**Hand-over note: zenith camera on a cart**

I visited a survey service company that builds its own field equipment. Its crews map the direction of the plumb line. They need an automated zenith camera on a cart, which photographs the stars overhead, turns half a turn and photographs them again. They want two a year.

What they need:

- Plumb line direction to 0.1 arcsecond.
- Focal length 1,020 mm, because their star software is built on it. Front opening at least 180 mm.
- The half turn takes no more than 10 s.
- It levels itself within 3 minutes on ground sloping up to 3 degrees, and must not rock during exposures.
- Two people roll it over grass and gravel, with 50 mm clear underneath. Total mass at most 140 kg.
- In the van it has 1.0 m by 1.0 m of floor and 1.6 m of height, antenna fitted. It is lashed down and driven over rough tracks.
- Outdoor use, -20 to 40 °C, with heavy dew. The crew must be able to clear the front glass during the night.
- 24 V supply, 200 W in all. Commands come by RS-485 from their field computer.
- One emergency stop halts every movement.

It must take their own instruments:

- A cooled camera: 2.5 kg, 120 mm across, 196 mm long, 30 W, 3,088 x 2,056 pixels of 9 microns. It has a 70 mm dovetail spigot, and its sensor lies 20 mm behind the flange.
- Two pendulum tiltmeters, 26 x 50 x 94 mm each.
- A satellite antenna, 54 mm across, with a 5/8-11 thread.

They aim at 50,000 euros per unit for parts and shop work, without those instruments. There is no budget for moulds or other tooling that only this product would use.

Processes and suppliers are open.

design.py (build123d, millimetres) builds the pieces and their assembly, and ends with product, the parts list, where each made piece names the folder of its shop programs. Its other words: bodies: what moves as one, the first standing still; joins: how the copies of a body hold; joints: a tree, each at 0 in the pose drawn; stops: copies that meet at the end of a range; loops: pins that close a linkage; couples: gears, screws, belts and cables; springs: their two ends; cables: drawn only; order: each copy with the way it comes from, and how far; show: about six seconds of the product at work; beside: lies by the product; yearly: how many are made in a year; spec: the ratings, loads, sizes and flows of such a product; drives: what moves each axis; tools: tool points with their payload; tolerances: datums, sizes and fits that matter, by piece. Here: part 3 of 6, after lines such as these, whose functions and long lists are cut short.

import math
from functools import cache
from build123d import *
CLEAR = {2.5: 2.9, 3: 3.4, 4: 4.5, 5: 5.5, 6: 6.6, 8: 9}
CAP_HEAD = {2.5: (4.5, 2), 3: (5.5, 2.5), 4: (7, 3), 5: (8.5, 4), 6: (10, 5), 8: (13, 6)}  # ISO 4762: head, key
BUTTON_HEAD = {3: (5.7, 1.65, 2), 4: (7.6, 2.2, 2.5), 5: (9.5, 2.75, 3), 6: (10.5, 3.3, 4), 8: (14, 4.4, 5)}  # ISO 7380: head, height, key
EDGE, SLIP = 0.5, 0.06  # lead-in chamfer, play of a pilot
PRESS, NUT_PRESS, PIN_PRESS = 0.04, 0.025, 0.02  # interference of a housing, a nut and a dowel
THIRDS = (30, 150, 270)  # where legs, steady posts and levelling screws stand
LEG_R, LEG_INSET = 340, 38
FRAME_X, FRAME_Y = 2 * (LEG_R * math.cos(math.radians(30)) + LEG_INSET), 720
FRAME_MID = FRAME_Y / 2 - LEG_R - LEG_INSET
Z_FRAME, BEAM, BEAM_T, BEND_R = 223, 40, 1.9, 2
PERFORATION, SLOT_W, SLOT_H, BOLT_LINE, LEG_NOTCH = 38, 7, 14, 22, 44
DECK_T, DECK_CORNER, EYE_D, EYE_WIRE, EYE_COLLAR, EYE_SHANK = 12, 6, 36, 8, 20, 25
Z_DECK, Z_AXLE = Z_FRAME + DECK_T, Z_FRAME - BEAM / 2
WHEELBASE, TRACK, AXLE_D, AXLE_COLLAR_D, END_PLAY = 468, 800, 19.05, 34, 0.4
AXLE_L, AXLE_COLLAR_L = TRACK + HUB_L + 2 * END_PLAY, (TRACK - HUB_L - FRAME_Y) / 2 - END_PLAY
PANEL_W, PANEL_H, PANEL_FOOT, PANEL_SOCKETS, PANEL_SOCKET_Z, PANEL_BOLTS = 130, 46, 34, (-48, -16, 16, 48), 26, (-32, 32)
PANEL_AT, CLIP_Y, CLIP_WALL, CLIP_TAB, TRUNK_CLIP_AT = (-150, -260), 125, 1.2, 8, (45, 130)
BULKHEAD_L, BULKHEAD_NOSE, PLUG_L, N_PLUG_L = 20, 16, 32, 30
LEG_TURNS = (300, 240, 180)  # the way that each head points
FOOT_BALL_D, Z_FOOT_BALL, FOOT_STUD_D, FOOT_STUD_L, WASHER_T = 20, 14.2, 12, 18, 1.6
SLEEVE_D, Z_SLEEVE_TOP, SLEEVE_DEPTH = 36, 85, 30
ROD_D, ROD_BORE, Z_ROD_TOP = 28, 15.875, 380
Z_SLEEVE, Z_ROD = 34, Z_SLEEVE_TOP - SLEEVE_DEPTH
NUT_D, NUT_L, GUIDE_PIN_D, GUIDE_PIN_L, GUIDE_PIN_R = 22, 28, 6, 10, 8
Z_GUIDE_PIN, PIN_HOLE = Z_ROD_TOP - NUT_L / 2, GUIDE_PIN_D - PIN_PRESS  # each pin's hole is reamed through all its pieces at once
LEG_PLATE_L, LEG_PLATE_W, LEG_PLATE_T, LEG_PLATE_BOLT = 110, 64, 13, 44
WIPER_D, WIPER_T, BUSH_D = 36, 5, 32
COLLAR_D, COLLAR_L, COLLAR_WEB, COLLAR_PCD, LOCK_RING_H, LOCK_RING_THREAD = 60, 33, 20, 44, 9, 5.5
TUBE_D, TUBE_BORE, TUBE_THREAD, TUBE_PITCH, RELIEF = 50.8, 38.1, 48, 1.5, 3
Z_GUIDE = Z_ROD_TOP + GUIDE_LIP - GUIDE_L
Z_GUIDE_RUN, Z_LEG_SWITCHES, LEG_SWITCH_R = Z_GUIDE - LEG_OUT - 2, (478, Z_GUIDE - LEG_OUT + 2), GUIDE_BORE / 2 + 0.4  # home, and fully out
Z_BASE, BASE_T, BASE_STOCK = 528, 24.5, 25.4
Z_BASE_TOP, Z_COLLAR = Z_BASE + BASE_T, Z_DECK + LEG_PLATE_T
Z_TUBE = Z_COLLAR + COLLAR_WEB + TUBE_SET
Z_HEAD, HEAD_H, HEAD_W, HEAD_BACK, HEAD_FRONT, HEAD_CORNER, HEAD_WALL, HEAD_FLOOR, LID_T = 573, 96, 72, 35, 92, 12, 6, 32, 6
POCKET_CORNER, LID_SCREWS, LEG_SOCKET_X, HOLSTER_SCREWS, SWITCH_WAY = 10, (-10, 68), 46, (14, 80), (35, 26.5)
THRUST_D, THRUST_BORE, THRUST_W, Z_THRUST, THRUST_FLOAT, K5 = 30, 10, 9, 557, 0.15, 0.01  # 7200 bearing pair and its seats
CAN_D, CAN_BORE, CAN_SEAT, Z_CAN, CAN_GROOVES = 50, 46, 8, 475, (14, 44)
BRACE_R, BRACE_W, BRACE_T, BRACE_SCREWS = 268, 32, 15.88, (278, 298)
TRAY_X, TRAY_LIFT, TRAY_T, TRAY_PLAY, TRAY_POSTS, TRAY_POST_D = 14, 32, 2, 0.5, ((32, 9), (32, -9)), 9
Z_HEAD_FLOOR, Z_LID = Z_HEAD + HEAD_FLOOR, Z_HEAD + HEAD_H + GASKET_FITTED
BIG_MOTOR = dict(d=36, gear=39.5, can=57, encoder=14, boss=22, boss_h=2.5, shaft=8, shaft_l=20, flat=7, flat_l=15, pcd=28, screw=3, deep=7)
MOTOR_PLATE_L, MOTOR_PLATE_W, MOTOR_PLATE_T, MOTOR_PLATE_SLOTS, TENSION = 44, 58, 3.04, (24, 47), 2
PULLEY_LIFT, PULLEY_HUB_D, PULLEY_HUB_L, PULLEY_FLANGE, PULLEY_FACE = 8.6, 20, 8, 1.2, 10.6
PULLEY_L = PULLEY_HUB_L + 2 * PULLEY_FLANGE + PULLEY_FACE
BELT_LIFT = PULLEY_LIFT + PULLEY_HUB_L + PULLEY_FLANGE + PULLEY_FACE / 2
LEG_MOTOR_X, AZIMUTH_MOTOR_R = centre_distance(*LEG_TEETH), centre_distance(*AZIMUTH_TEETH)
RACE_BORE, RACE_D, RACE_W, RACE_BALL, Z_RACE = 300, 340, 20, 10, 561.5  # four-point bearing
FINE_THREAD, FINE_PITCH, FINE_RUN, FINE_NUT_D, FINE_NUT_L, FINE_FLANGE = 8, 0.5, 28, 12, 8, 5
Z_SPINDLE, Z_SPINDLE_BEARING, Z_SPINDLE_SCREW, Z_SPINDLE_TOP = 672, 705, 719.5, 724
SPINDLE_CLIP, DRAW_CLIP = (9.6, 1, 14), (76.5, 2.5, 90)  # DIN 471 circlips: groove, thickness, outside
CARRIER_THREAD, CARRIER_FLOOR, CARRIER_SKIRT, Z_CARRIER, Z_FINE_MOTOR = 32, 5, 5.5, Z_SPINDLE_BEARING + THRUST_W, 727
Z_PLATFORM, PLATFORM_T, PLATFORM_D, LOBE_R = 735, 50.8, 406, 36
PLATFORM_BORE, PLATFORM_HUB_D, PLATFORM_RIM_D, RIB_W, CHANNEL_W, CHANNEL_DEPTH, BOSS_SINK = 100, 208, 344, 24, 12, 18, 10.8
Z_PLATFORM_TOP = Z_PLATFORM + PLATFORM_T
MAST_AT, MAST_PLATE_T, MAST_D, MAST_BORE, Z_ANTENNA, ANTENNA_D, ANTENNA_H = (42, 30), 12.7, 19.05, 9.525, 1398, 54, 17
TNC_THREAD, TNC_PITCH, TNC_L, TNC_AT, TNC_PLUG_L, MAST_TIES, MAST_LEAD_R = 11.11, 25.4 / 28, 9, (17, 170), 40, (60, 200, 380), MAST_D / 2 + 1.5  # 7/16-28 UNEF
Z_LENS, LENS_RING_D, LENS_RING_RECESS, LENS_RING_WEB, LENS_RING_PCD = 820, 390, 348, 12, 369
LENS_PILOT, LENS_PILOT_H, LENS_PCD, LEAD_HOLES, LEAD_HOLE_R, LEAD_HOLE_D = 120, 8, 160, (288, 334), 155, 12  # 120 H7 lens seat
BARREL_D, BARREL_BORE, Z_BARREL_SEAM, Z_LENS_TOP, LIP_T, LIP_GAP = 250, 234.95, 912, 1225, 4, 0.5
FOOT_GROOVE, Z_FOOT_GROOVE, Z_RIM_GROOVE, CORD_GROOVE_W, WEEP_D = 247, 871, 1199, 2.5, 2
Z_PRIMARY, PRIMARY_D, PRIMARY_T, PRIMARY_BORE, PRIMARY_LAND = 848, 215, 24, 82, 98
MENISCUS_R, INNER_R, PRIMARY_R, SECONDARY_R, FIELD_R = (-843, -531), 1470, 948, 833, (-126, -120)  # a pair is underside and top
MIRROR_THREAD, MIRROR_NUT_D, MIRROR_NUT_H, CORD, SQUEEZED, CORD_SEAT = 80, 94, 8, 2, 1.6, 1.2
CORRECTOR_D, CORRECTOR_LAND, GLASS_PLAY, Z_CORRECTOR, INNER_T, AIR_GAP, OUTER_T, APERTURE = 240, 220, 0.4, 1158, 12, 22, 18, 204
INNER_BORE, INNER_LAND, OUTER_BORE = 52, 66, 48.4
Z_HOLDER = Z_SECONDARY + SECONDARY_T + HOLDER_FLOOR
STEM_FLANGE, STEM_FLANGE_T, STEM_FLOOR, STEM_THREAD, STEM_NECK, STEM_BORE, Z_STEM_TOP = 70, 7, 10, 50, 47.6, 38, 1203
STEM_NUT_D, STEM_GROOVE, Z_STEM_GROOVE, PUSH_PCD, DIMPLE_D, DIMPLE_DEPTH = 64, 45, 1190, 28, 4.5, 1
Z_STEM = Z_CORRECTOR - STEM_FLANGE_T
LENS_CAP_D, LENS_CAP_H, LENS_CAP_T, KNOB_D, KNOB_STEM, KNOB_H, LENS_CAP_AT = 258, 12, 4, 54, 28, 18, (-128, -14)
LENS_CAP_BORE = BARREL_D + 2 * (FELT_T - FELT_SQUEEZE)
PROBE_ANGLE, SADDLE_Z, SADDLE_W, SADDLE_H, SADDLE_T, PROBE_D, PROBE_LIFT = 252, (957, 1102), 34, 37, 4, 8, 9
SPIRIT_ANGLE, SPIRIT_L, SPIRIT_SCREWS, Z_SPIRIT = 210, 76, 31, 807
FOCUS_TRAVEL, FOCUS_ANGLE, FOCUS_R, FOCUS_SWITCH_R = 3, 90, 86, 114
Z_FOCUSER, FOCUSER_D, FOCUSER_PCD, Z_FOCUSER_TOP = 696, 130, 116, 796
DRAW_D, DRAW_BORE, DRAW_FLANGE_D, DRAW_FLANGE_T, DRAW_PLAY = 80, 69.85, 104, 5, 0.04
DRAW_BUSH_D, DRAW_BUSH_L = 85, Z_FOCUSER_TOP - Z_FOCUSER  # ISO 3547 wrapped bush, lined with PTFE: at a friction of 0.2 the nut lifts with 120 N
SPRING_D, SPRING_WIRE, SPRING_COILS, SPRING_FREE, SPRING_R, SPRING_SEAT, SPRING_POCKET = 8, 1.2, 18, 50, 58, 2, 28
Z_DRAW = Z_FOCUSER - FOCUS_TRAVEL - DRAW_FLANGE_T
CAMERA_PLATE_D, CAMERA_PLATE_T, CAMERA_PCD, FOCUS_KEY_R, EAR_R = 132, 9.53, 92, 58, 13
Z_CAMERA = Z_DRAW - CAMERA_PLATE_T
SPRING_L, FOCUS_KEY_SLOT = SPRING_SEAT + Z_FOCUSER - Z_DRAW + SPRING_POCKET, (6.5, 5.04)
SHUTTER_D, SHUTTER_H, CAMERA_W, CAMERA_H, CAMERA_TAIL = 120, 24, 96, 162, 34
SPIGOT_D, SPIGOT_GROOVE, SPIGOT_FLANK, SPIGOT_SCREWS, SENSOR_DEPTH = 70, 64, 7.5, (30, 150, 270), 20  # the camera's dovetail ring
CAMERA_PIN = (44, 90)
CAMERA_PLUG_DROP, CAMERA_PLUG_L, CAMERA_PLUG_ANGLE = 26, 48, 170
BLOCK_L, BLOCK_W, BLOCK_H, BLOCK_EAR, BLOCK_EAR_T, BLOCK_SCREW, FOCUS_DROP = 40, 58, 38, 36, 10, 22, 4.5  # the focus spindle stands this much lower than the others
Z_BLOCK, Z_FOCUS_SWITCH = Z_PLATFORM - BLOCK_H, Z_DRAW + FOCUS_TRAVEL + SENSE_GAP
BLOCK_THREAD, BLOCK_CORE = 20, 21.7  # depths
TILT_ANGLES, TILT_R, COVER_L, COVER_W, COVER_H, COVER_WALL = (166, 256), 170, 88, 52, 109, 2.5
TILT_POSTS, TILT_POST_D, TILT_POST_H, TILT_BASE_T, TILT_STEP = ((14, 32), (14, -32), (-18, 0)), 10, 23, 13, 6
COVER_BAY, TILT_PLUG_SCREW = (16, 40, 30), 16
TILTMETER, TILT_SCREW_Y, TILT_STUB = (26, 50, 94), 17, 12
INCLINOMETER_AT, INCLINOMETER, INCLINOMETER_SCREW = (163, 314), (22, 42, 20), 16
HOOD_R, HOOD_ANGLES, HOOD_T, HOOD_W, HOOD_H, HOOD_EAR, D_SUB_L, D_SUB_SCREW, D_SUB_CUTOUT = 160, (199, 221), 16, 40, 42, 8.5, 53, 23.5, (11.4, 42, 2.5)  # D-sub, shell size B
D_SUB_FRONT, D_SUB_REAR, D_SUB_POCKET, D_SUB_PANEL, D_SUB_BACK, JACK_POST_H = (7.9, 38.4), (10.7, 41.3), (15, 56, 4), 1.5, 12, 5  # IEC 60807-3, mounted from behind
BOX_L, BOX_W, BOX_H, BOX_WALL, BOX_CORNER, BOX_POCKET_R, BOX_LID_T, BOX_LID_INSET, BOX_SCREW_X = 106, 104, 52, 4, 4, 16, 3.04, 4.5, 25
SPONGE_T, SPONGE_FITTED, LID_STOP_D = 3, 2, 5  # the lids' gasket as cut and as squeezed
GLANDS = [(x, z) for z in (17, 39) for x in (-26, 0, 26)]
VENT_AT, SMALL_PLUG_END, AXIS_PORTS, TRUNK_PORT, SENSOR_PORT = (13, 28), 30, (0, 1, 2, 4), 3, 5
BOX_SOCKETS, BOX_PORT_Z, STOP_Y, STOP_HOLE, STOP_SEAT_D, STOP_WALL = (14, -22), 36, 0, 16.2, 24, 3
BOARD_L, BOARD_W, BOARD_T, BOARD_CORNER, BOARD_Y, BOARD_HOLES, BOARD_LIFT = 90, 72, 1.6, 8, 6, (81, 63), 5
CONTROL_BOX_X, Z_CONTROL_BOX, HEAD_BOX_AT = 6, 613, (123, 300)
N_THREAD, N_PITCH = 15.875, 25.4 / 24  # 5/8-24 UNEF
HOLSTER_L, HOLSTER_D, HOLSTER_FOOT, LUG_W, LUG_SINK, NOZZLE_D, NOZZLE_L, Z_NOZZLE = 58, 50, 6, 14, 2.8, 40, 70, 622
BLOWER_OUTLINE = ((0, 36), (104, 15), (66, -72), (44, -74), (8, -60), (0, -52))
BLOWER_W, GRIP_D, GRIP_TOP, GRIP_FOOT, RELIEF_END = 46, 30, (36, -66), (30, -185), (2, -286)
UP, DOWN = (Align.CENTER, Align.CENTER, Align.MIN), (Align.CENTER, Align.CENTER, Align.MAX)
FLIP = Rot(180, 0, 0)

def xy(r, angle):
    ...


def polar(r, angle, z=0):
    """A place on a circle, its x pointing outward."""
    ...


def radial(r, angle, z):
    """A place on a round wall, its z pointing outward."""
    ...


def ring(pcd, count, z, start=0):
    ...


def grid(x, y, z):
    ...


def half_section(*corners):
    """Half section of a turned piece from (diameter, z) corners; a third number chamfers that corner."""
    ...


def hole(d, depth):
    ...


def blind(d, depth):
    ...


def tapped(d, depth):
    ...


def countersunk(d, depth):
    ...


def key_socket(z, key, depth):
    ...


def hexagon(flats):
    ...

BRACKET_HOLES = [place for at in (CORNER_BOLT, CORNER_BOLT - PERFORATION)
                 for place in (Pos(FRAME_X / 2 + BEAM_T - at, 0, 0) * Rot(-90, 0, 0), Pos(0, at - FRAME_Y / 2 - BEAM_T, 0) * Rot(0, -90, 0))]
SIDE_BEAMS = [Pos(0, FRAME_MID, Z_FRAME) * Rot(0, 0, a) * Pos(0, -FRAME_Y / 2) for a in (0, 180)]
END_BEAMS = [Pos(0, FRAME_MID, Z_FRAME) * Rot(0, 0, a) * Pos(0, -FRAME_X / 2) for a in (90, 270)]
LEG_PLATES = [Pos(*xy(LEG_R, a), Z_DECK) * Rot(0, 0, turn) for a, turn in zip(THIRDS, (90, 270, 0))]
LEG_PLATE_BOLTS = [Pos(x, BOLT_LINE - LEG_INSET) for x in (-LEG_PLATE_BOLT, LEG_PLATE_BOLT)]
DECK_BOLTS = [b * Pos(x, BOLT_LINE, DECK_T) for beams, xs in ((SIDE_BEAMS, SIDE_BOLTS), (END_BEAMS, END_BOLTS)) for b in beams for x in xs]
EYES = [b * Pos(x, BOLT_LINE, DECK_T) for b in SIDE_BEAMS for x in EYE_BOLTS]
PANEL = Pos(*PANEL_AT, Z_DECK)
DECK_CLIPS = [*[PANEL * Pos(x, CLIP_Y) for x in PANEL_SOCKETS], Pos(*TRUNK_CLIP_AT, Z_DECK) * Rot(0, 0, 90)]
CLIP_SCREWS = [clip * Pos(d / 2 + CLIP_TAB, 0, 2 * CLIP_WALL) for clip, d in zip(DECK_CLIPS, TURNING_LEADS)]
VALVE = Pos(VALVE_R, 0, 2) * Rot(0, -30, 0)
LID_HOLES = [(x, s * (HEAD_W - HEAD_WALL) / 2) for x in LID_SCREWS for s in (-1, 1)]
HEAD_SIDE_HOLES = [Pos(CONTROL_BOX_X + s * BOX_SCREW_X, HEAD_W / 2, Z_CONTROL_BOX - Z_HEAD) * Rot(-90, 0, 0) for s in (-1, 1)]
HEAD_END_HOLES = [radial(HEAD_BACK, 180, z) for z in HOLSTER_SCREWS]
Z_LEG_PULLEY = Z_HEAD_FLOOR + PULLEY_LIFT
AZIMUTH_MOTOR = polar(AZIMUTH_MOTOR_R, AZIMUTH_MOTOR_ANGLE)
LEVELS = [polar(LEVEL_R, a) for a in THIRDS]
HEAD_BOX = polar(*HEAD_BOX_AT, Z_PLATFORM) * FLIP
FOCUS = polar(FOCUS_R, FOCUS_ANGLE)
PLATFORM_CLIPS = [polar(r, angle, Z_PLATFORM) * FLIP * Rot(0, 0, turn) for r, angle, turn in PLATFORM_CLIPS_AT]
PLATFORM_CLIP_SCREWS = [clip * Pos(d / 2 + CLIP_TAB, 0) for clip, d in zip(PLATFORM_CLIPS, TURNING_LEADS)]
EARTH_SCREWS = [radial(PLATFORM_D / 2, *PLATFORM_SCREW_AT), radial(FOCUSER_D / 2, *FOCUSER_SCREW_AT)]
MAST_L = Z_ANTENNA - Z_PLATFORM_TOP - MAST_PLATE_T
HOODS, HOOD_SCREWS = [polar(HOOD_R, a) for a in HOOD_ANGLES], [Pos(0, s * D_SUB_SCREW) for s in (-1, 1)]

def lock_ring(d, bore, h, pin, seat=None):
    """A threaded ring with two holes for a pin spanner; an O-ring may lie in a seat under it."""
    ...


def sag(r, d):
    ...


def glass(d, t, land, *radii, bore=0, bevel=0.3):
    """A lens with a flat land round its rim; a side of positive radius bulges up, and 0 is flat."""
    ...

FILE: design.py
Z_INNER_LAND = Z_CORRECTOR + INNER_T + round(sag(INNER_R, CORRECTOR_LAND) - sag(INNER_R, INNER_LAND), 2)
Z_STEM_NUT = Z_INNER_LAND + SQUEEZED - CORD_SEAT


def make_inner_corrector():
    with BuildPart() as part:
        add(glass(CORRECTOR_D, INNER_T, CORRECTOR_LAND, 0, INNER_R, bore=INNER_BORE))
        split(bisect_by=Plane.XY.offset(Z_INNER_LAND - Z_CORRECTOR), keep=Keep.BOTTOM)
    return part.part


def make_secondary_stem():
    """Clamped in the inner corrector's hole, it carries the secondary's screws, which are reached from the front through the outer corrector."""
    land, groove, top = round(Z_INNER_LAND) - Z_STEM, Z_STEM_GROOVE - Z_STEM, Z_STEM_TOP - Z_STEM
    with BuildPart() as part:
        revolve(half_section((CLEAR[5], 0), (STEM_FLANGE, 0, EDGE), (STEM_FLANGE, STEM_FLANGE_T), (INNER_BORE - 0.1, STEM_FLANGE_T), (INNER_BORE - 0.1, land - 2), (STEM_THREAD - 1.6, land - 2),
                             (STEM_THREAD - 1.6, land), (STEM_THREAD, land), (STEM_THREAD, land + 9, 0.8), (STEM_NECK, land + 9), (STEM_NECK, groove), (STEM_GROOVE, groove),
                             (STEM_GROOVE, groove + CORD_GROOVE_W), (STEM_NECK, groove + CORD_GROOVE_W), (STEM_NECK, top, 1), (STEM_BORE, top, EDGE), (STEM_BORE, STEM_FLOOR), (CLEAR[5], STEM_FLOOR)), Axis.Z)
        with Locations(*ring(PUSH_PCD, 3, STEM_FLOOR)):
            hole(4, STEM_FLOOR)
    return part.part


def make_stem_nut():
    return lock_ring(STEM_NUT_D, STEM_THREAD, MIRROR_NUT_H, 3, INNER_BORE + 3 + 2 * CORD + 0.2)


def make_stem_plug():
    with BuildPart() as part:
        revolve(half_section((0, 2), (STEM_NECK, 2, EDGE), (STEM_NECK, 0), (STEM_BORE + 0.3, 0), (STEM_BORE + 0.3, -8, 1), (STEM_BORE - 5, -8), (STEM_BORE - 5, 0), (0, 0)), Axis.Z)
    return part.part


def make_primary_mirror():
    rim = PRIMARY_T + sag(PRIMARY_R, PRIMARY_D) - sag(PRIMARY_R, PRIMARY_LAND)
    with BuildPart() as part:
        with BuildSketch(Plane.XZ):
            with BuildLine():
                Polyline((PRIMARY_LAND / 2, PRIMARY_T), (PRIMARY_BORE / 2, PRIMARY_T), (PRIMARY_BORE / 2, 0), (PRIMARY_D / 2, 0), (PRIMARY_D / 2, rim))
                RadiusArc((PRIMARY_D / 2, rim), (PRIMARY_LAND / 2, PRIMARY_T), PRIMARY_R)
            make_face()
        revolve(axis=Axis.Z)
    return part.part


def o_ring(bore):
    with BuildPart() as part:
        Torus((bore + CORD) / 2, CORD / 2)
    return part.part


def make_lens_cap():
    with BuildPart() as part:
        revolve(half_section((LENS_CAP_BORE, 0, EDGE), (LENS_CAP_D, 0, EDGE), (LENS_CAP_D, LENS_CAP_H, 1.5), (CLEAR[6], LENS_CAP_H), (CLEAR[6], LENS_CAP_H - LENS_CAP_T), (LENS_CAP_BORE, LENS_CAP_H - LENS_CAP_T)), Axis.Z)
    return part.part


def make_cap_knob():
    with BuildPart() as part:
        revolve(half_section((0, 0), (KNOB_STEM, 0, EDGE), (KNOB_STEM, 7), (KNOB_D, KNOB_H - 5), (KNOB_D, KNOB_H, 1.5), (0, KNOB_H)), Axis.Z)
        with Locations(FLIP):
            tapped(6, 10)
    return part.part


def make_probe_saddle():
    """Sits on the barrel, whose axis is z; the probe passes through its eye."""
    r = BARREL_D / 2
    with BuildPart() as part:
        with BuildSketch():
            Circle(r + SADDLE_T)
            with Locations((r, 0)):
                Rectangle(SADDLE_W, SADDLE_W, mode=Mode.INTERSECT)
        extrude(amount=SADDLE_H / 2, both=True)
        with BuildSketch():
            with Locations((r + PROBE_LIFT - 7, 0)):
                SlotCenterToCenter(14, PROBE_D + 5)
            with Locations((r + PROBE_LIFT, 0)):
                Circle(PROBE_D / 2 + 0.1, mode=Mode.SUBTRACT)
        extrude(amount=SADDLE_H / 4, both=True)
        Cylinder(r, SADDLE_H, mode=Mode.SUBTRACT)
    return part.part


def make_spirit_level():
    """Its saddle fits the lens ring; the vial lies along y."""
    with BuildPart() as part:
        with Locations((0, 0, -1)):
            Box(10, SPIRIT_L, 8)
        with Locations(Pos(0, 0, 6) * Rot(90, 0, 0)):
            Cylinder(7, 2 * SPIRIT_SCREWS - 22)
        with Locations(Pos(0, 0, -LENS_RING_D / 2) * Rot(0, 90, 0)):
            Cylinder(LENS_RING_D / 2, 20, mode=Mode.SUBTRACT)
        with Locations((0, SPIRIT_SCREWS, 3), (0, -SPIRIT_SCREWS, 3)):
            hole(CLEAR[3], 10)
    return part.part


# ================================================================ focuser and camera
def make_focus_housing():
    step, h = Z_PLATFORM - Z_FOCUSER, Z_FOCUSER_TOP - Z_FOCUSER
    with BuildPart() as part:
        revolve(half_section((DRAW_BUSH_D, 0, EDGE), (FOCUSER_D, 0, 1), (FOCUSER_D, step, EDGE), (PLATFORM_BORE - 2 * SLIP, step), (PLATFORM_BORE - 2 * SLIP, h, 1), (DRAW_BUSH_D, h, EDGE)), Axis.Z)
        with Locations(*ring(FOCUSER_PCD, 4, step, 45)):
            tapped(5, 11)
        with Locations(polar(FOCUS_KEY_R, FOCUS_ANGLE) * FLIP):
            blind(5 - PIN_PRESS, 11)
        with Locations(polar(-SPRING_R, FOCUS_ANGLE) * FLIP):
            hole(SPRING_D + 0.5, SPRING_POCKET)
        with Locations(Pos(0, 0, -Z_FOCUSER) * EARTH_SCREWS[1]):
            tapped(6, 12)
    return part.part


def make_focus_spring():
    """It presses the camera plate down on the side away from the nut, and so keeps the draw tube on one side of its bush at each end, with about 85 N."""
    with BuildPart() as part:
        Cylinder(SPRING_D / 2, SPRING_L, align=UP)
        Cylinder(SPRING_D / 2 - SPRING_WIRE, SPRING_L, align=UP, mode=Mode.SUBTRACT)
    return part.part


Z_CLIP = Z_FOCUSER_TOP + FOCUS_TRAVEL


def make_draw_tube():
    clip, d, (groove, t, _) = Z_CLIP - Z_DRAW, DRAW_D - DRAW_PLAY, DRAW_CLIP
    with BuildPart() as part:
        revolve(half_section((DRAW_BORE, 0), (DRAW_FLANGE_D, 0, EDGE), (DRAW_FLANGE_D, DRAW_FLANGE_T, EDGE), (d, DRAW_FLANGE_T), (d, clip), (groove, clip),
                             (groove, clip + t + 0.15), (d, clip + t + 0.15), (d, clip + 7, 1), (DRAW_BORE, clip + 7)), Axis.Z)  # DIN 471 groove
        with Locations(*ring(CAMERA_PCD, 4, DRAW_FLANGE_T, 45)):
            countersunk(4, DRAW_FLANGE_T)
    return part.part


def circlip(groove, t, d):
    with BuildPart() as part:
        with BuildSketch():
            Circle(d / 2)
            Circle(groove / 2, mode=Mode.SUBTRACT)
            with Locations((d / 2, 0)):
                Rectangle(d, 2.4 * t, mode=Mode.SUBTRACT)
        extrude(amount=t)
    return part.part


SPIGOT_SPOTS = [radial(SPIGOT_D / 2 - SLIP - SPIGOT_FLANK + CAMERA_PLATE_T / 2 + 12, a, CAMERA_PLATE_T / 2) for a in SPIGOT_SCREWS]


def make_camera_plate():
    """Its ear, along +x, carries the focus nut and trips the home switch. Three cone-point screws draw the camera up against it, and a pin clocks it."""
    with BuildPart() as part:
        with BuildSketch() as outline:
            Circle(CAMERA_PLATE_D / 2)
            with Locations((FOCUS_SWITCH_R / 2, 0)):
                SlotCenterToCenter(FOCUS_SWITCH_R, 2 * EAR_R)
            fillet([v for v in outline.vertices() if 0 < v.X < CAMERA_PLATE_D / 2 and abs(v.Y) > 1], 10)
            Circle(SPIGOT_D / 2, mode=Mode.SUBTRACT)
            with PolarLocations(CAMERA_PCD / 2, 4, 45):
                Circle(4 / 2, mode=Mode.SUBTRACT)
            with Locations((FOCUS_KEY_R, 0)):
                SlotOverall(*FOCUS_KEY_SLOT, mode=Mode.SUBTRACT)
            with Locations(xy(*CAMERA_PIN)):
                Circle((3 - PIN_PRESS) / 2, mode=Mode.SUBTRACT)
            with Locations((FOCUS_R, 0)):
                Circle(FINE_NUT_D / 2, mode=Mode.SUBTRACT)
        extrude(amount=CAMERA_PLATE_T)
        with Locations((-SPRING_R, 0, CAMERA_PLATE_T)):
            hole(SPRING_D + 0.5, SPRING_SEAT)
        with Locations(*SPIGOT_SPOTS):
            hole(5, 12)
            Cylinder(CLEAR[5] / 2, CAMERA_PLATE_D / 2, align=UP, mode=Mode.SUBTRACT)
    return part.part


def make_focus_block():
    """Holds the focus spindle's bearing and motor carrier; its ear, along +x, holds the home switch."""
    seat = Z_SPINDLE_BEARING - FOCUS_DROP - Z_BLOCK
    with BuildPart() as part:
        with BuildSketch():
            RectangleRounded(BLOCK_L, BLOCK_W, 6)
        extrude(amount=BLOCK_H)
        with BuildSketch():
            with Locations(((BLOCK_EAR - BLOCK_L / 2) / 2, 0)):
                RectangleRounded(BLOCK_EAR + BLOCK_L / 2, BLOCK_W, 6)
        extrude(amount=BLOCK_EAR_T)
        with Locations((0, 0, BLOCK_H)):
            hole(CARRIER_THREAD, BLOCK_THREAD)
            hole(CARRIER_THREAD - 1, BLOCK_CORE)
            hole(THRUST_D, BLOCK_H - seat)
            hole(20, BLOCK_H)
            with Locations((0, BLOCK_SCREW), (0, -BLOCK_SCREW)):
                hole(CLEAR[4], BLOCK_H)
        with Locations((FOCUS_SWITCH_R - FOCUS_R, 0, BLOCK_EAR_T)):
            hole(8, BLOCK_EAR_T)  # M8 x 1
    return part.part


def make_camera():
    """Cooled CCD head with its shutter; the flange lies on z = 0."""
    d, top = SPIGOT_D - 2 * SLIP, CAMERA_PLATE_T - 0.3
    with BuildPart() as part:
        revolve(half_section((0, -SENSOR_DEPTH), (50, -SENSOR_DEPTH), (50, top), (d, top, EDGE), (d, SPIGOT_FLANK), (SPIGOT_GROOVE, SPIGOT_FLANK - (d - SPIGOT_GROOVE) / 2),
                             (SPIGOT_GROOVE, 2), (d, 2), (d, 0), (DRAW_FLANGE_D, 0), (DRAW_FLANGE_D, -7), (SHUTTER_D, -7, 1), (SHUTTER_D, -SHUTTER_H, 1), (0, -SHUTTER_H)), Axis.Z)
        with Locations(polar(CAMERA_PIN[0], CAMERA_PIN[1] + FOCUS_ANGLE)):
            hole(3.2, 4)
        with BuildSketch(Plane.XY.offset(-SHUTTER_H)):
            RectangleRounded(CAMERA_W, CAMERA_W, 14)
        extrude(amount=SHUTTER_H - CAMERA_H)
        with BuildSketch(*[Plane.XY.offset(-80 - 10 * k) for k in range(7)]):  # cooling fins
            Rectangle(CAMERA_W, CAMERA_W)
            RectangleRounded(CAMERA_W - 16, CAMERA_W - 16, 8, mode=Mode.SUBTRACT)
        extrude(amount=-5, mode=Mode.SUBTRACT)
        with Locations((0, 0, -CAMERA_H)):
            Box(46, 30, CAMERA_TAIL, align=DOWN)
        with Locations(Pos(0, 0, -CAMERA_H - CAMERA_TAIL) * FLIP):
            hole(12, 9)  # M12 socket
    return part.part


def make_camera_plug():
    """Angled M12 plug; it hangs from the origin, and its lead leaves along +x."""
    with BuildPart() as part:
        revolve(half_section((0, 8), (12, 8), (12, 0), (17, 0, EDGE), (17, -12), (19, -12), (19, -CAMERA_PLUG_DROP - 10, 3), (0, -CAMERA_PLUG_DROP - 10)), Axis.Z)
        with Locations(radial(0, 0, -CAMERA_PLUG_DROP)):
            Cone(8.5, 5.5, CAMERA_PLUG_L, align=UP)
    return part.part


# ================================================================ tiltmeters
def make_tiltmeter_base():
    inset = 2 * COVER_WALL + 0.6
    with BuildPart() as part:
        with BuildSketch():
            RectangleRounded(COVER_W, COVER_L, 3)
        extrude(amount=TILT_STEP)
        with BuildSketch():
            RectangleRounded(COVER_W - inset, COVER_L - inset, 3)
        extrude(amount=TILT_BASE_T)
        with Locations((0, 0, TILT_BASE_T)):
            hole(TILT_STUB + 1, TILT_BASE_T)
            with Locations(*TILT_POSTS, (0, TILT_SCREW_Y), (0, -TILT_SCREW_Y)):
                hole(CLEAR[4], TILT_BASE_T)
        with Locations(*[radial((COVER_L - inset) / 2, a, (TILT_STEP + TILT_BASE_T) / 2) for a in (90, 270)]):
            tapped(3, 7)
    return part.part


def make_tiltmeter_cover():
    with BuildPart() as part:
        with BuildSketch():
            RectangleRounded(COVER_W, COVER_L, 3)
        extrude(amount=COVER_H)
        fillet(part.edges().group_by(Axis.Z)[-1], 1.5)
        deep, wide, high = COVER_BAY
        with BuildSketch():  # bay on the outer face
            with Locations((COVER_W / 2, 0)):
                RectangleRounded(2 * deep, wide, 3)
        extrude(amount=high)
        with Locations((COVER_W / 2, 0, high / 2)):
            Box(2 * (deep - COVER_WALL), wide - 2 * COVER_WALL, high - 2 * COVER_WALL, mode=Mode.SUBTRACT)
        with BuildSketch():
            RectangleRounded(COVER_W - 2 * COVER_WALL, COVER_L - 2 * COVER_WALL, 1)
        extrude(amount=COVER_H - COVER_WALL, mode=Mode.SUBTRACT)
        with Locations(*[radial(COVER_L / 2, a, (TILT_BASE_T - TILT_STEP) / 2) for a in (90, 270)]):
            hole(CLEAR[3], COVER_WALL)
    return part.part


def make_tiltmeter():
    with BuildPart() as part:
        Box(*TILTMETER, align=UP)
        fillet(part.edges().filter_by(Axis.Z), 2)
        Cylinder(TILT_STUB / 2, TILT_BASE_T + 6, align=DOWN)
        with Locations(Pos(0, TILT_SCREW_Y) * FLIP, Pos(0, -TILT_SCREW_Y) * FLIP):
            hole(4, 9)
    return part.part


def make_tiltmeter_plug():
    with BuildPart() as part:
        with Locations((0, 0, -1)):
            Cylinder(9, 18, align=DOWN)
        with Locations((16, 0, -6)):
            Box(18, 42, 13, align=DOWN)
        fillet(part.edges().filter_by(Axis.Z).group_by(Axis.X)[-1], 3)
        hole(TILT_STUB, 6)
        with Locations(*[Pos(25, s * TILT_PLUG_SCREW, -12.5) * Rot(0, 90, 0) for s in (-1, 1)]):  # the hood's two sunk screws
            hole(7, 3)
            Cylinder(2.75, 3, align=DOWN)
            Box(0.8, 5.5, 1, align=DOWN, mode=Mode.SUBTRACT)
    return part.part


def d_shell(width, length, grow=0):
    """A D-sub's shell, its long side toward +x."""
    with BuildSketch() as sketch:
        Trapezoid(length + 1 + 2.4 * grow, width + 2 * grow, 80, rotation=90)
        fillet(sketch.vertices(), 2.6 + grow)
    return sketch.sketch


def make_ring_socket():
    """The front of its flange lies on z = 0; it has two clinch nuts, and its back is potted round the lead."""
    with BuildPart() as part:
        with BuildSketch():
            RectangleRounded(12.5, D_SUB_L, 1)
        extrude(amount=-1)
        extrude(d_shell(*D_SUB_FRONT), amount=6)
        extrude(d_shell(*D_SUB_REAR), amount=-D_SUB_BACK)
        with Locations(*HOOD_SCREWS):
            Cylinder(2.6, 5, align=DOWN)
            hole(3, 5)
    return part.part


def make_jack_post():
    with BuildPart() as part:
        extrude(hexagon(5), amount=JACK_POST_H)
        Cylinder(1.5, 6, align=DOWN)
        with Locations((0, 0, JACK_POST_H)):
            hole(3, JACK_POST_H - 0.7)
    return part.part


def make_ring_plug():
    """A D-sub plug in its hood; it stands on its socket's jack posts."""
    with BuildPart() as part:
        with BuildSketch():
            RectangleRounded(HOOD_T, D_SUB_L + 1, 2)
            with Locations(*HOOD_SCREWS):
                Circle(1.6, mode=Mode.SUBTRACT)
        extrude(amount=HOOD_EAR)
        with BuildSketch(Plane.YZ) as side:
            Rectangle(HOOD_W, HOOD_H, align=(Align.CENTER, Align.MIN))
            chamfer(side.vertices().group_by(Axis.Y)[-1], 8)
        extrude(amount=HOOD_T / 2, both=True)
        extrude(d_shell(*D_SUB_FRONT, 0.6), amount=-6)
        extrude(d_shell(*D_SUB_FRONT, 0.1), amount=-6, mode=Mode.SUBTRACT)
        with Locations((HOOD_T / 2, 0, HOOD_EAR - 1)):  # finger grip
            Box(3, 20, 3, mode=Mode.SUBTRACT)
    return part.part


def make_inclinometer():
    with BuildPart() as part:
        Box(*INCLINOMETER[:2], 3, align=UP)
        Cylinder(INCLINOMETER[0] / 2, INCLINOMETER[2], align=UP)
        with Locations((0, INCLINOMETER_SCREW, 3), (0, -INCLINOMETER_SCREW, 3)):
            hole(CLEAR[4], 3)
    return part.part


# ================================================================ boxes, boards, connectors and blower
GLAND_SPOTS = [Pos(x, -BOX_W / 2, z) * Rot(90, 0, 0) for x, z in GLANDS]
VENT_SPOT = Pos(VENT_AT[0], -BOX_W / 2, VENT_AT[1]) * Rot(90, 0, 0)
SOCKET_SPOTS = [Pos(-BOX_L / 2, y, BOX_PORT_Z) * Rot(0, -90, 0) for y in BOX_SOCKETS]
STOP_SPOT = Pos(BOX_L / 2 - BOX_WALL + STOP_WALL, STOP_Y, BOX_PORT_Z) * Rot(0, 90, 0)
BOX_LID_HOLES = (BOX_L - 2 * BOX_LID_INSET, BOX_W - 2 * BOX_LID_INSET)

BOARD_SPOTS = [Pos(0, BOARD_Y) * p for p in grid(*BOARD_HOLES, BOX_WALL)]


def drive_box(ports):
    with BuildPart() as part:
        with BuildSketch():
            RectangleRounded(BOX_L, BOX_W, BOX_CORNER)
        extrude(amount=BOX_H)
        with BuildSketch(Plane.XY.offset(BOX_WALL)):
            RectangleRounded(BOX_L - 2 * BOX_WALL, BOX_W - 2 * BOX_WALL, BOX_POCKET_R)
        extrude(amount=BOX_H, mode=Mode.SUBTRACT)
        with Locations(*grid(*BOX_LID_HOLES, BOX_H)):
            tapped(3, 8)
        with Locations(*BOARD_SPOTS):
            hole(3, BOX_WALL)
        with Locations((BOX_SCREW_X, 0, BOX_WALL), (-BOX_SCREW_X, 0, BOX_WALL)):
            hole(CLEAR[4], BOX_WALL)
        with Locations(*GLAND_SPOTS):
            hole(12, BOX_WALL)  # M12 x 1.5
        with Locations(VENT_SPOT):
            hole(6, BOX_WALL)  # M6 x 0.75
        for spot, d in ports:
            with Locations(spot):
                hole(d, BOX_WALL + 1)
    return part.part


def make_control_box():
    return drive_box([(SOCKET_SPOTS[0], 16), (SOCKET_SPOTS[1], 16), (STOP_SPOT, STOP_HOLE), (STOP_SPOT * Pos(0, 0, BOX_WALL + 1), STOP_SEAT_D)])


def make_head_box():
    return drive_box([(GLAND_SPOTS[TRUNK_PORT], 16)])


def make_box_lid():
    with BuildPart() as part:
        with BuildSketch():
            RectangleRounded(BOX_L, BOX_W, BOX_CORNER)
            with GridLocations(*BOX_LID_HOLES, 2, 2):
                Circle(CLEAR[3] / 2, mode=Mode.SUBTRACT)
        extrude(amount=BOX_LID_T)
    return part.part


def make_box_gasket():
    """Closed-cell EPDM sponge. A sleeve on each screw stops the lid at a third of squeeze, which takes about 100 N in all."""
    with BuildPart() as part:
        with BuildSketch():
            RectangleRounded(BOX_L, BOX_W, BOX_CORNER)
            RectangleRounded(BOX_L - 2 * BOX_WALL, BOX_W - 2 * BOX_WALL, BOX_POCKET_R, mode=Mode.SUBTRACT)
            with GridLocations(*BOX_LID_HOLES, 2, 2):
                Circle(LID_STOP_D / 2, mode=Mode.SUBTRACT)
        extrude(amount=SPONGE_T)
    return part.part


def make_box_vent():
    with BuildPart() as part:
        Cylinder(3, 7, align=DOWN)
        extrude(hexagon(10), amount=4)
    return part.part


def make_drive_board():
    with BuildPart() as part:
        with BuildSketch():
            RectangleRounded(BOARD_L, BOARD_W, BOARD_CORNER)
            with GridLocations(*BOARD_HOLES, 2, 2):
                Circle(1.6, mode=Mode.SUBTRACT)
        extrude(amount=BOARD_T)
    return part.part


def cable_gland(d, bore, flats, length):
    with BuildPart() as part:
        revolve(half_section((bore, -8), (d, -8, EDGE), (d, 5.5), (flats + 1, 5.5), (flats + 1, length - 5), (d, length), (bore, length)), Axis.Z)
        extrude(hexagon(flats), amount=3.5)
        Cylinder(bore / 2, 10, mode=Mode.SUBTRACT)
    return part.part


def make_antenna_socket():
    """N bulkhead adapter, a 5/8-24 UNEF socket at each end; the flange's seat lies on z = 0."""
    with BuildPart() as part:
        revolve(half_section((0, 9 - BULKHEAD_L), (8.2, 9 - BULKHEAD_L), (8.2, -BULKHEAD_L), (N_THREAD, -BULKHEAD_L, EDGE), (N_THREAD, BULKHEAD_NOSE, EDGE),
                             (8.2, BULKHEAD_NOSE), (8.2, BULKHEAD_NOSE - 9), (0, BULKHEAD_NOSE - 9)), Axis.Z)
        extrude(hexagon(19), amount=4)
    return part.part


def make_n_plug():
    """Its socket's end lies on z = 0."""
    with BuildPart() as part:
        revolve(half_section((0, 0), (N_THREAD, 0), (N_THREAD, -7), (20, -7, EDGE), (20, 10, EDGE), (12, 10), (12, 18), (6, N_PLUG_L), (0, N_PLUG_L)), Axis.Z)
    return part.part


def make_feed_through():
    """M12 bulkhead feed-through (IEC 61076-2-101): pins in front, a socket behind in the M16 x 1.5 body; the flange's seat lies on z = 0."""
    with BuildPart() as part:
        revolve(half_section((0, 9 - BULKHEAD_L), (12, 9 - BULKHEAD_L), (12, -BULKHEAD_L), (16, -BULKHEAD_L, EDGE), (16, 0), (12, 0), (12, BULKHEAD_NOSE, EDGE),
                             (8.4, BULKHEAD_NOSE), (8.4, BULKHEAD_NOSE - 9), (0, BULKHEAD_NOSE - 9)), Axis.Z)
        extrude(hexagon(19), amount=4)
    return part.part


def socket_cap(d):
    """Its socket's end lies on z = 0."""
    with BuildPart() as part:
        revolve(half_section((0, 0), (d, 0), (d, -7), (d + 4, -7, EDGE), (d + 4, 3, 1), (0, 3)), Axis.Z)
    return part.part


def make_supply_cap():
    with BuildPart() as part:
        revolve(half_section((0, -4), (12, -4), (12, 4), (19, 4, EDGE), (19, 28, 3), (0, 28)), Axis.Z)
    return part.part


def make_panel_socket():
    """M12 socket with an M16 x 1.5 mounting thread; the flange's seat lies on z = 0."""
    with BuildPart() as part:
        Cylinder(8, 12, align=DOWN)
        extrude(hexagon(19), amount=4)
        with Locations((0, 0, 4)):
            hole(12, 9)
    return part.part


def make_cable_plug():
    with BuildPart() as part:
        revolve(half_section((0, -4), (12, -4), (12, 4), (17, 4, EDGE), (17, 14, EDGE), (14, 14), (14, PLUG_L - 6), (9, PLUG_L), (0, PLUG_L)), Axis.Z)
    return part.part


def make_small_socket():
    """M8 socket with an M12 x 1.5 mounting thread; the flange's seat lies on z = 0."""
    with BuildPart() as part:
        Cylinder(6, 8, align=DOWN)
        extrude(hexagon(14), amount=4)
        with Locations((0, 0, 4)):
            hole(8, 7)
    return part.part


def make_small_plug():
    with BuildPart() as part:
        revolve(half_section((0, -2), (8, -2), (8, 4), (11, 4, EDGE), (11, 12, EDGE), (10, 12), (10, SMALL_PLUG_END - 4), (8, SMALL_PLUG_END), (0, SMALL_PLUG_END)), Axis.Z)
    return part.part


def make_angled_plug():
    with BuildPart() as part:
        revolve(half_section((0, -4), (12, -4), (12, 4), (19, 4, EDGE), (19, 18), (21, 18), (21, 76, 4), (0, 76)), Axis.Z)
        with Locations(Pos(0, 0, 66) * Rot(90, 0, 0)):
            Cone(8, 5, 22, align=UP)
    return part.part


def make_stop_button():
    with BuildPart() as part:
        revolve(half_section((0, -30), (15, -30), (15, -11), (16, -11), (16, 0), (22, 0), (22, 5, 1), (13.4, 5), (13.4, 0), (0, 0)), Axis.Z)
    return part.part


def make_stop_button_head():
    with BuildPart() as part:
        revolve(half_section((0, 4), (13.2, 4), (13.2, 13), (30, 13, 1), (30, 27), (0, 27)), Axis.Z)
        fillet(part.edges().group_by(Axis.Z)[-1], 6)
    return part.part


HOLSTER_LUG = Pos(HOLSTER_D / 2 + 6, 0, HOLSTER_L - 12) * Rot(90, 0, 0)


def make_blower_holster():
    """A cup for the blower's nozzle on a foot that is screwed to the leg head; its axis is z."""
    low, high = (Z_NOZZLE - Z_HEAD - z for z in HOLSTER_SCREWS)
    with BuildPart() as part:
        with BuildSketch():
            with Locations(((low + high) / 2, 0)):
                SlotCenterToCenter(low - high, 20)
            Circle(HOLSTER_D / 2 - 1)
            with Locations((low, 0), (high, 0)):
                Circle(CLEAR[4] / 2, mode=Mode.SUBTRACT)
        extrude(amount=HOLSTER_FOOT)
        revolve(half_section((NOZZLE_D, HOLSTER_FOOT), (HOLSTER_D - 2, HOLSTER_FOOT), (HOLSTER_D - 2, HOLSTER_L, 1), (NOZZLE_D, HOLSTER_L, 1.5)), Axis.Z)
        with Locations(HOLSTER_LUG):  # a knurled nut draws the slit cup tight
            Box(20, 14, LUG_W)
            Cylinder(CLEAR[4] / 2, LUG_W, mode=Mode.SUBTRACT)
        extrude(HOLSTER_LUG * Pos(0, 0, LUG_W / 2) * hexagon(7.4), amount=-LUG_SINK, mode=Mode.SUBTRACT)
        with Locations((HOLSTER_D / 2, 0, HOLSTER_L)):
            Box(HOLSTER_D, 2, HOLSTER_L - 12, align=DOWN, mode=Mode.SUBTRACT)
    return part.part


def make_dew_blower():
    """The nozzle points along -x from the origin; the grip hangs down."""
    (x1, z1), (x2, z2) = GRIP_TOP, GRIP_FOOT
    with BuildPart() as part:
        with BuildSketch(Plane.XZ) as head:
            Polygon(*BLOWER_OUTLINE[::-1], align=None)
            fillet(head.vertices(), 4)
        extrude(amount=BLOWER_W / 2, both=True)
        fillet(part.faces().filter_by(Axis.Y).edges(), 3)
        with Locations(Rot(0, -90, 0)):
            Cylinder(NOZZLE_D / 2, NOZZLE_L, align=UP)
        with Locations(Pos(-NOZZLE_L, 0, 0) * Rot(0, -90, 0)):
            hole(NOZZLE_D - 4, 20)
        with BuildSketch(Plane((x1, 0, z1), x_dir=(0, 1, 0), z_dir=(x2 - x1, 0, z2 - z1))):
            RectangleRounded(GRIP_D - 4, GRIP_D + 2, 9)
        extrude(amount=math.hypot(x2 - x1, z2 - z1))
        with BuildSketch(Plane.XZ):  # finger guard
            Polygon((x2, z2 + 2), (x2, z2 + 10), (x2 - 26, z2 + 12), (x2 - 58, z2 + 68), (x2 - 65, z2 + 64), (x2 - 31, z2 + 4), align=None)
        extrude(amount=8, both=True)
        with BuildSketch(Plane.XZ.offset(BLOWER_W / 2), Plane.XZ.offset(1.5 - BLOWER_W / 2)):  # air inlets
            with Locations((66, -26)):
                SlotOverall(84, 12, rotation=62)
        extrude(amount=-1.5, mode=Mode.SUBTRACT)
    return part.part


def make_blower_sleeve():
    (x1, z1), (x2, z2), (x3, z3) = GRIP_TOP, GRIP_FOOT, RELIEF_END
    with BuildPart() as part:
        with BuildSketch(Plane((x2, 0, z2), x_dir=(0, 1, 0), z_dir=(x2 - x1, 0, z2 - z1))):
            Circle(10)
        with BuildSketch(Plane((x3, 0, z3), x_dir=(0, 1, 0), z_dir=(x2 - x1, 0, z2 - z1))):
            Circle(3.5)
        loft()
    return part.part


# ================================================================ standard parts
@cache
def cap_screw(d, length):
    head, key = CAP_HEAD[d]
    with BuildPart() as part:
        revolve(half_section((0, -length), (d, -length, 0.1 * d), (d, 0), (head, 0), (head, d, 0.1 * d), (0, d)), Axis.Z)
        key_socket(d, key, 0.55 * d)
    return part.part


@cache
def button_screw(d, length):
    head, h, key = BUTTON_HEAD[d]
    with BuildPart() as part:
        revolve(half_section((0, -length), (d, -length, 0.1 * d), (d, 0), (head, 0), (head, 0.15 * h), (0.85 * head, 0.55 * h), (1.3 * key, h), (0, h)), Axis.Z)
        key_socket(h, key, 0.6 * h)
    return part.part


@cache
def flat_screw(d, length):
    with BuildPart() as part:
        revolve(half_section((0, -length), (d, -length, 0.1 * d), (d, -0.62 * d), (2.24 * d, 0), (0, 0)), Axis.Z)
        key_socket(0, BUTTON_HEAD[d][2], 0.44 * d)
    return part.part


@cache
def set_screw(d, length, point=0.12):
    with BuildPart() as part:
        revolve(half_section((0, -length), (d, -length, point * d), (d, 0), (0, 0)), Axis.Z)
        key_socket(0, d / 2, 0.39 * length)
    return part.part


@cache
def nut(d, flats, h):
    with BuildPart() as part:
        extrude(hexagon(flats), amount=h)
        Cylinder(d / 2, h, align=UP, mode=Mode.SUBTRACT)
    return part.part


@cache
def tapping_screw(length):
    with BuildPart() as part:
        revolve(half_section((0, -length), (0.7, -length), (3.5, 2.8 - length), (3.5, 0), (6.6, 0), (6.6, 1.7), (4.5, 2.9), (0, 2.9)), Axis.Z)
    return part.part


def make_clamp_screw():
    with BuildPart() as part:
        Cylinder(2, 20, align=DOWN)
        extrude(hexagon(7), amount=LUG_SINK)
    return part.part


def make_clamp_nut():
    with BuildPart() as part:
        revolve(half_section((4, 0), (8, 0), (8, 5.2), (16, 5.2), (16, 9.2), (4, 9.2)), Axis.Z)
    return part.part


@cache
def pin(d, length):
    with BuildPart() as part:
        revolve(half_section((0, 0), (d, 0, 0.08 * d), (d, length, 0.08 * d), (0, length)), Axis.Z)
    return part.part


# ================================================================ where each copy stands
def on(frames, *places):
    return [frame * place for frame in frames for place in places]


def height(z):
    return Pos(0, 0, z)


LEGS = [Pos(*xy(LEG_R, a)) * Rot(0, 0, turn) for a, turn in zip(THIRDS, LEG_TURNS)]
AXLES = [Pos(s * WHEELBASE / 2, FRAME_MID, Z_AXLE) for s in (-1, 1)]
AXLE_ENDS = on(AXLES, Rot(90, 0, 0), Rot(-90, 0, 0))
AXLE_COLLARS = [end * height(FRAME_Y / 2) * Rot(0, 0, turn) for end, turn in zip(AXLE_ENDS, (270, 90, 270, 90))]  # set screws underneath
WHEELS = [end * height(TRACK / 2) * Rot(0, 0, turn) for end, turn in zip(AXLE_ENDS, (215, 40, 140, 300))]
CORNERS = [Pos(0, FRAME_MID, Z_FRAME - BOLT_LINE) * Rot(*turn) * Pos(-FRAME_X / 2 - BEAM_T, FRAME_Y / 2 + BEAM_T) for turn in ((0, 0, 0), (0, 0, 180), (180, 0, 0), (0, 180, 0))]
CORNER_BOLTS = on(CORNERS, *BRACKET_HOLES)
BIG_MOTORS = [*on(LEGS, Pos(LEG_MOTOR_X, 0, Z_HEAD_FLOOR)), AZIMUTH_MOTOR * height(Z_BASE_TOP)]
SPINDLES = [*LEVELS, FOCUS * height(-FOCUS_DROP)]
SMALL_MOTORS = on(SPINDLES, height(Z_FINE_MOTOR) * FLIP)
CONTROL_BOX = LEGS[2] * Pos(CONTROL_BOX_X, HEAD_W / 2, Z_CONTROL_BOX) * Rot(0, 0, 180) * Rot(90, 0, 0)
BOXES = [CONTROL_BOX, HEAD_BOX]
HOLSTER = LEGS[2] * radial(HEAD_BACK, 180, Z_NOZZLE)
BLOWER = LEGS[2] * polar(HEAD_BACK + HOLSTER_FOOT + NOZZLE_L, 180, Z_NOZZLE)
MAST = LEVELS[0] * Pos(*MAST_AT, Z_PLATFORM_TOP + MAST_PLATE_T)
LEG_SOCKETS = on(LEGS, Pos(LEG_SOCKET_X, 0, Z_LID + LID_T))
PANEL_PORTS = [PANEL * Pos(x, 0, PANEL_SOCKET_Z) * Rot(90, 0, 0) for x in PANEL_SOCKETS]
M12_PORTS, N_PORT = [PANEL_PORTS[k] for k in (0, 1, 3)], PANEL_PORTS[2]
PANEL_NUTS = [PANEL * Pos(x, BOLT_LINE, -DECK_T) * FLIP for x in PANEL_BOLTS]
CAMERA_PLATE = polar(0, FOCUS_ANGLE, Z_CAMERA)
CAMERA_PLUG, TOWER = polar(0, CAMERA_PLUG_ANGLE, Z_CAMERA - CAMERA_H - CAMERA_TAIL), LEVELS[1] * height(Z_PLATFORM_TOP)
LEAD_WAYS = [polar(LEAD_HOLE_R, a) for a in LEAD_HOLES]
HEAD_PORTS, TNC = on([HEAD_BOX], *GLAND_SPOTS), MAST * polar(*TNC_AT, MAST_L)
Z_PUSH_TIP = Z_HOLDER - DIMPLE_DEPTH - (DIMPLE_D / 2 - 0.38 * 4) / math.tan(math.radians(59))

PLACES = {
    "Side beam": SIDE_BEAMS, "End beam": END_BEAMS, "Corner bracket": CORNERS, "Corner bolt": CORNER_BOLTS,
    "Corner nut": on(CORNER_BOLTS, height(-2 * BEAM_T) * FLIP),
    "Deck": [height(Z_FRAME)], "Deck bolt": on(DECK_BOLTS, height(WASHER_T)), "Deck nut": on([*DECK_BOLTS, *EYES], height(-DECK_T - BEAM_T) * FLIP),
    "Deck washer": [*DECK_BOLTS, *PANEL_NUTS], "Lashing eye": EYES,
    "Axle": on(AXLES, Rot(90, 0, 0)), "Axle collar": AXLE_COLLARS,
    "Axle collar screw": on(AXLE_COLLARS, radial(AXLE_D / 2 + 6, 0, AXLE_COLLAR_L / 2)),
    "Wheel rim": WHEELS, "Tyre": WHEELS, "Tyre valve": on(WHEELS, VALVE),
    "Wheel washer": on(AXLE_ENDS, height(AXLE_L / 2)), "Wheel screw": on(AXLE_ENDS, height(AXLE_L / 2 + 2)),
    "Socket panel": [PANEL], "Panel bolt": [PANEL * Pos(x, BOLT_LINE, BEAM_T) for x in PANEL_BOLTS],
    "Panel nut": on(PANEL_NUTS, height(WASHER_T)), "Tilt socket": M12_PORTS[:2], "Camera socket": M12_PORTS[2:], "Socket nut": on(M12_PORTS, height(-BEAM_T) * FLIP),
    "Tilt lead plug": on(M12_PORTS[:2], height(4 - BULKHEAD_L) * FLIP), "Camera lead plug": on(M12_PORTS[2:], height(4 - BULKHEAD_L) * FLIP), "Socket cap": on(M12_PORTS, height(BULKHEAD_NOSE)),
    "Antenna socket": [N_PORT], "Antenna socket nut": [N_PORT * height(-BEAM_T) * FLIP], "Antenna lead plug": [N_PORT * height(-BULKHEAD_L) * FLIP], "Antenna socket cap": [N_PORT * height(BULKHEAD_NOSE)],
    "Tiltmeter lead clip": [*DECK_CLIPS[:2], *PLATFORM_CLIPS[:2]], "Antenna lead clip": [DECK_CLIPS[2], PLATFORM_CLIPS[2]],
    "Camera lead clip": [DECK_CLIPS[3], PLATFORM_CLIPS[3]], "Trunk lead clip": [DECK_CLIPS[4], PLATFORM_CLIPS[4]],
    "Clip screw": CLIP_SCREWS, "Platform clip screw": on(PLATFORM_CLIP_SCREWS, height(2 * CLIP_WALL)),

    "Foot": LEGS, "Foot stud": on(LEGS, height(Z_FOOT_BALL)), "Foot sleeve": on(LEGS, height(Z_SLEEVE)),
    "Sleeve pin": on(LEGS, radial(-17.5, 90, Z_ROD + SLEEVE_DEPTH / 2)), "Leg rod": on(LEGS, height(Z_ROD)),
    "Lead nut": on(LEGS, height(Z_ROD_TOP - NUT_L)), "Guide pin": on(LEGS, *[radial(GUIDE_PIN_R, a, Z_GUIDE_PIN) for a in (90, 270)]),
    "Guide ring": on(LEGS, height(Z_GUIDE)), "Leg key": on(LEGS, radial(ROD_D / 2, 0, Z_GUIDE_PIN)),
    "Stop sleeve": on(LEGS, height(Z_COLLAR + COLLAR_WEB)), "Leg tube": on(LEGS, height(Z_TUBE)),
    "Leg switch": on(LEGS, *[radial(LEG_SWITCH_R, 180, z) for z in Z_LEG_SWITCHES]),
    "Leg switch nut": on(LEGS, *[radial(TUBE_D / 2, 180, z) for z in Z_LEG_SWITCHES]),
    "Collar lock ring": on(LEGS, height(Z_COLLAR + COLLAR_L), height(Z_BASE - COLLAR_L) * FLIP),
    "Leg collar": [*on(LEG_PLATES, height(LEG_PLATE_T)), *on(LEGS, height(Z_BASE) * FLIP)],
    "Rod bush": on(LEGS, height(Z_COLLAR)), "Rod wiper": on(LEGS, height(Z_COLLAR - WIPER_T)), "Leg plate": LEG_PLATES,
    "Collar screw": on(LEG_PLATES, *on(ring(COLLAR_PCD, 4, 0, 45), FLIP)),
    "Leg plate bolt": on(LEG_PLATES, *on(LEG_PLATE_BOLTS, height(LEG_PLATE_T))),
    "Leg plate nut": on(LEG_PLATES, *on(LEG_PLATE_BOLTS, height(-DECK_T - BEAM_T) * FLIP)),
    "Bearing neck": on(LEGS, height(Z_BASE_TOP)), "Lead screw": on(LEGS, height(Z_THRUST)),
    "Thrust bearing outer ring": on(LEGS, height(Z_THRUST), height(Z_THRUST + THRUST_W)),
    "Thrust bearing inner ring": on(LEGS, height(Z_THRUST), height(Z_THRUST + THRUST_W)),
    "Leg head": on(LEGS, height(Z_HEAD)), "Head screw": on(LEGS, *ring(COLLAR_PCD, 4, Z_HEAD_FLOOR, 45)),
    "Pulley spacer": on(LEGS, height(Z_THRUST + 2 * THRUST_W)), "Screw pulley": on(LEGS, height(Z_LEG_PULLEY)),
    "Screw lock nut": on(LEGS, height(Z_LEG_PULLEY + PULLEY_L)), "Leg belt": on(LEGS, height(Z_HEAD_FLOOR + BELT_LIFT)),
    "Gear motor": BIG_MOTORS, "Gear motor shaft": BIG_MOTORS, "Motor plate": BIG_MOTORS,
    "Gear motor screw": on(BIG_MOTORS, *ring(BIG_MOTOR["pcd"], 4, MOTOR_PLATE_T, 45)),
    "Motor plate washer": on(BIG_MOTORS, *grid(*MOTOR_PLATE_SLOTS, MOTOR_PLATE_T)), "Motor plate screw": on(BIG_MOTORS, *grid(*MOTOR_PLATE_SLOTS, MOTOR_PLATE_T + 0.8)),
    "Leg motor pulley": on(BIG_MOTORS[:3], height(PULLEY_LIFT)), "Azimuth motor pulley": [BIG_MOTORS[3] * height(PULLEY_LIFT)],
    "Pulley screw": on(BIG_MOTORS, radial(BIG_MOTOR["flat"] - BIG_MOTOR["shaft"] / 2 + 6, 0, PULLEY_LIFT + PULLEY_HUB_L / 2)),
    "Motor can": on(LEGS, Pos(LEG_MOTOR_X, 0, Z_CAN)), "Can screw": on(LEGS, radial(LEG_MOTOR_X + CAN_D / 2 + 5, 0, Z_HEAD + CAN_SEAT / 2)),
    "Lead guide": on(LEGS, height(Z_HEAD_FLOOR)), "Lead guide screw": on(LEGS, *[Pos(x, y, Z_HEAD_FLOOR + TRAY_LIFT + TRAY_T) for x, y in TRAY_POSTS]),
    "Blanking screw": on(LEGS[:2], *on([height(Z_HEAD)], *HEAD_SIDE_HOLES, HEAD_END_HOLES[1])),
    "Head gasket": on(LEGS, height(Z_HEAD + HEAD_H)), "Head lid": on(LEGS, height(Z_LID)), "Head lid screw": on(LEGS, *[Pos(x, y, Z_LID + LID_T) for x, y in LID_HOLES]),
    "Crank cap": on(LEGS, height(Z_LID + LID_T)), "Leg socket": LEG_SOCKETS, "Leg plug": LEG_SOCKETS,

    "Base plate": [height(Z_BASE)], "Bearing hub": [height(Z_BASE_TOP)],
    "Ear brace": [polar(0, a, Z_BASE) * FLIP for a in THIRDS], "Brace screw": [polar(r, a, Z_BASE - BRACE_T) * FLIP for a in THIRDS for r in BRACE_SCREWS],
    "Azimuth bearing inner ring": [height(Z_RACE)], "Azimuth bearing outer ring": [height(Z_RACE)], "Azimuth bearing balls": [height(Z_RACE)],
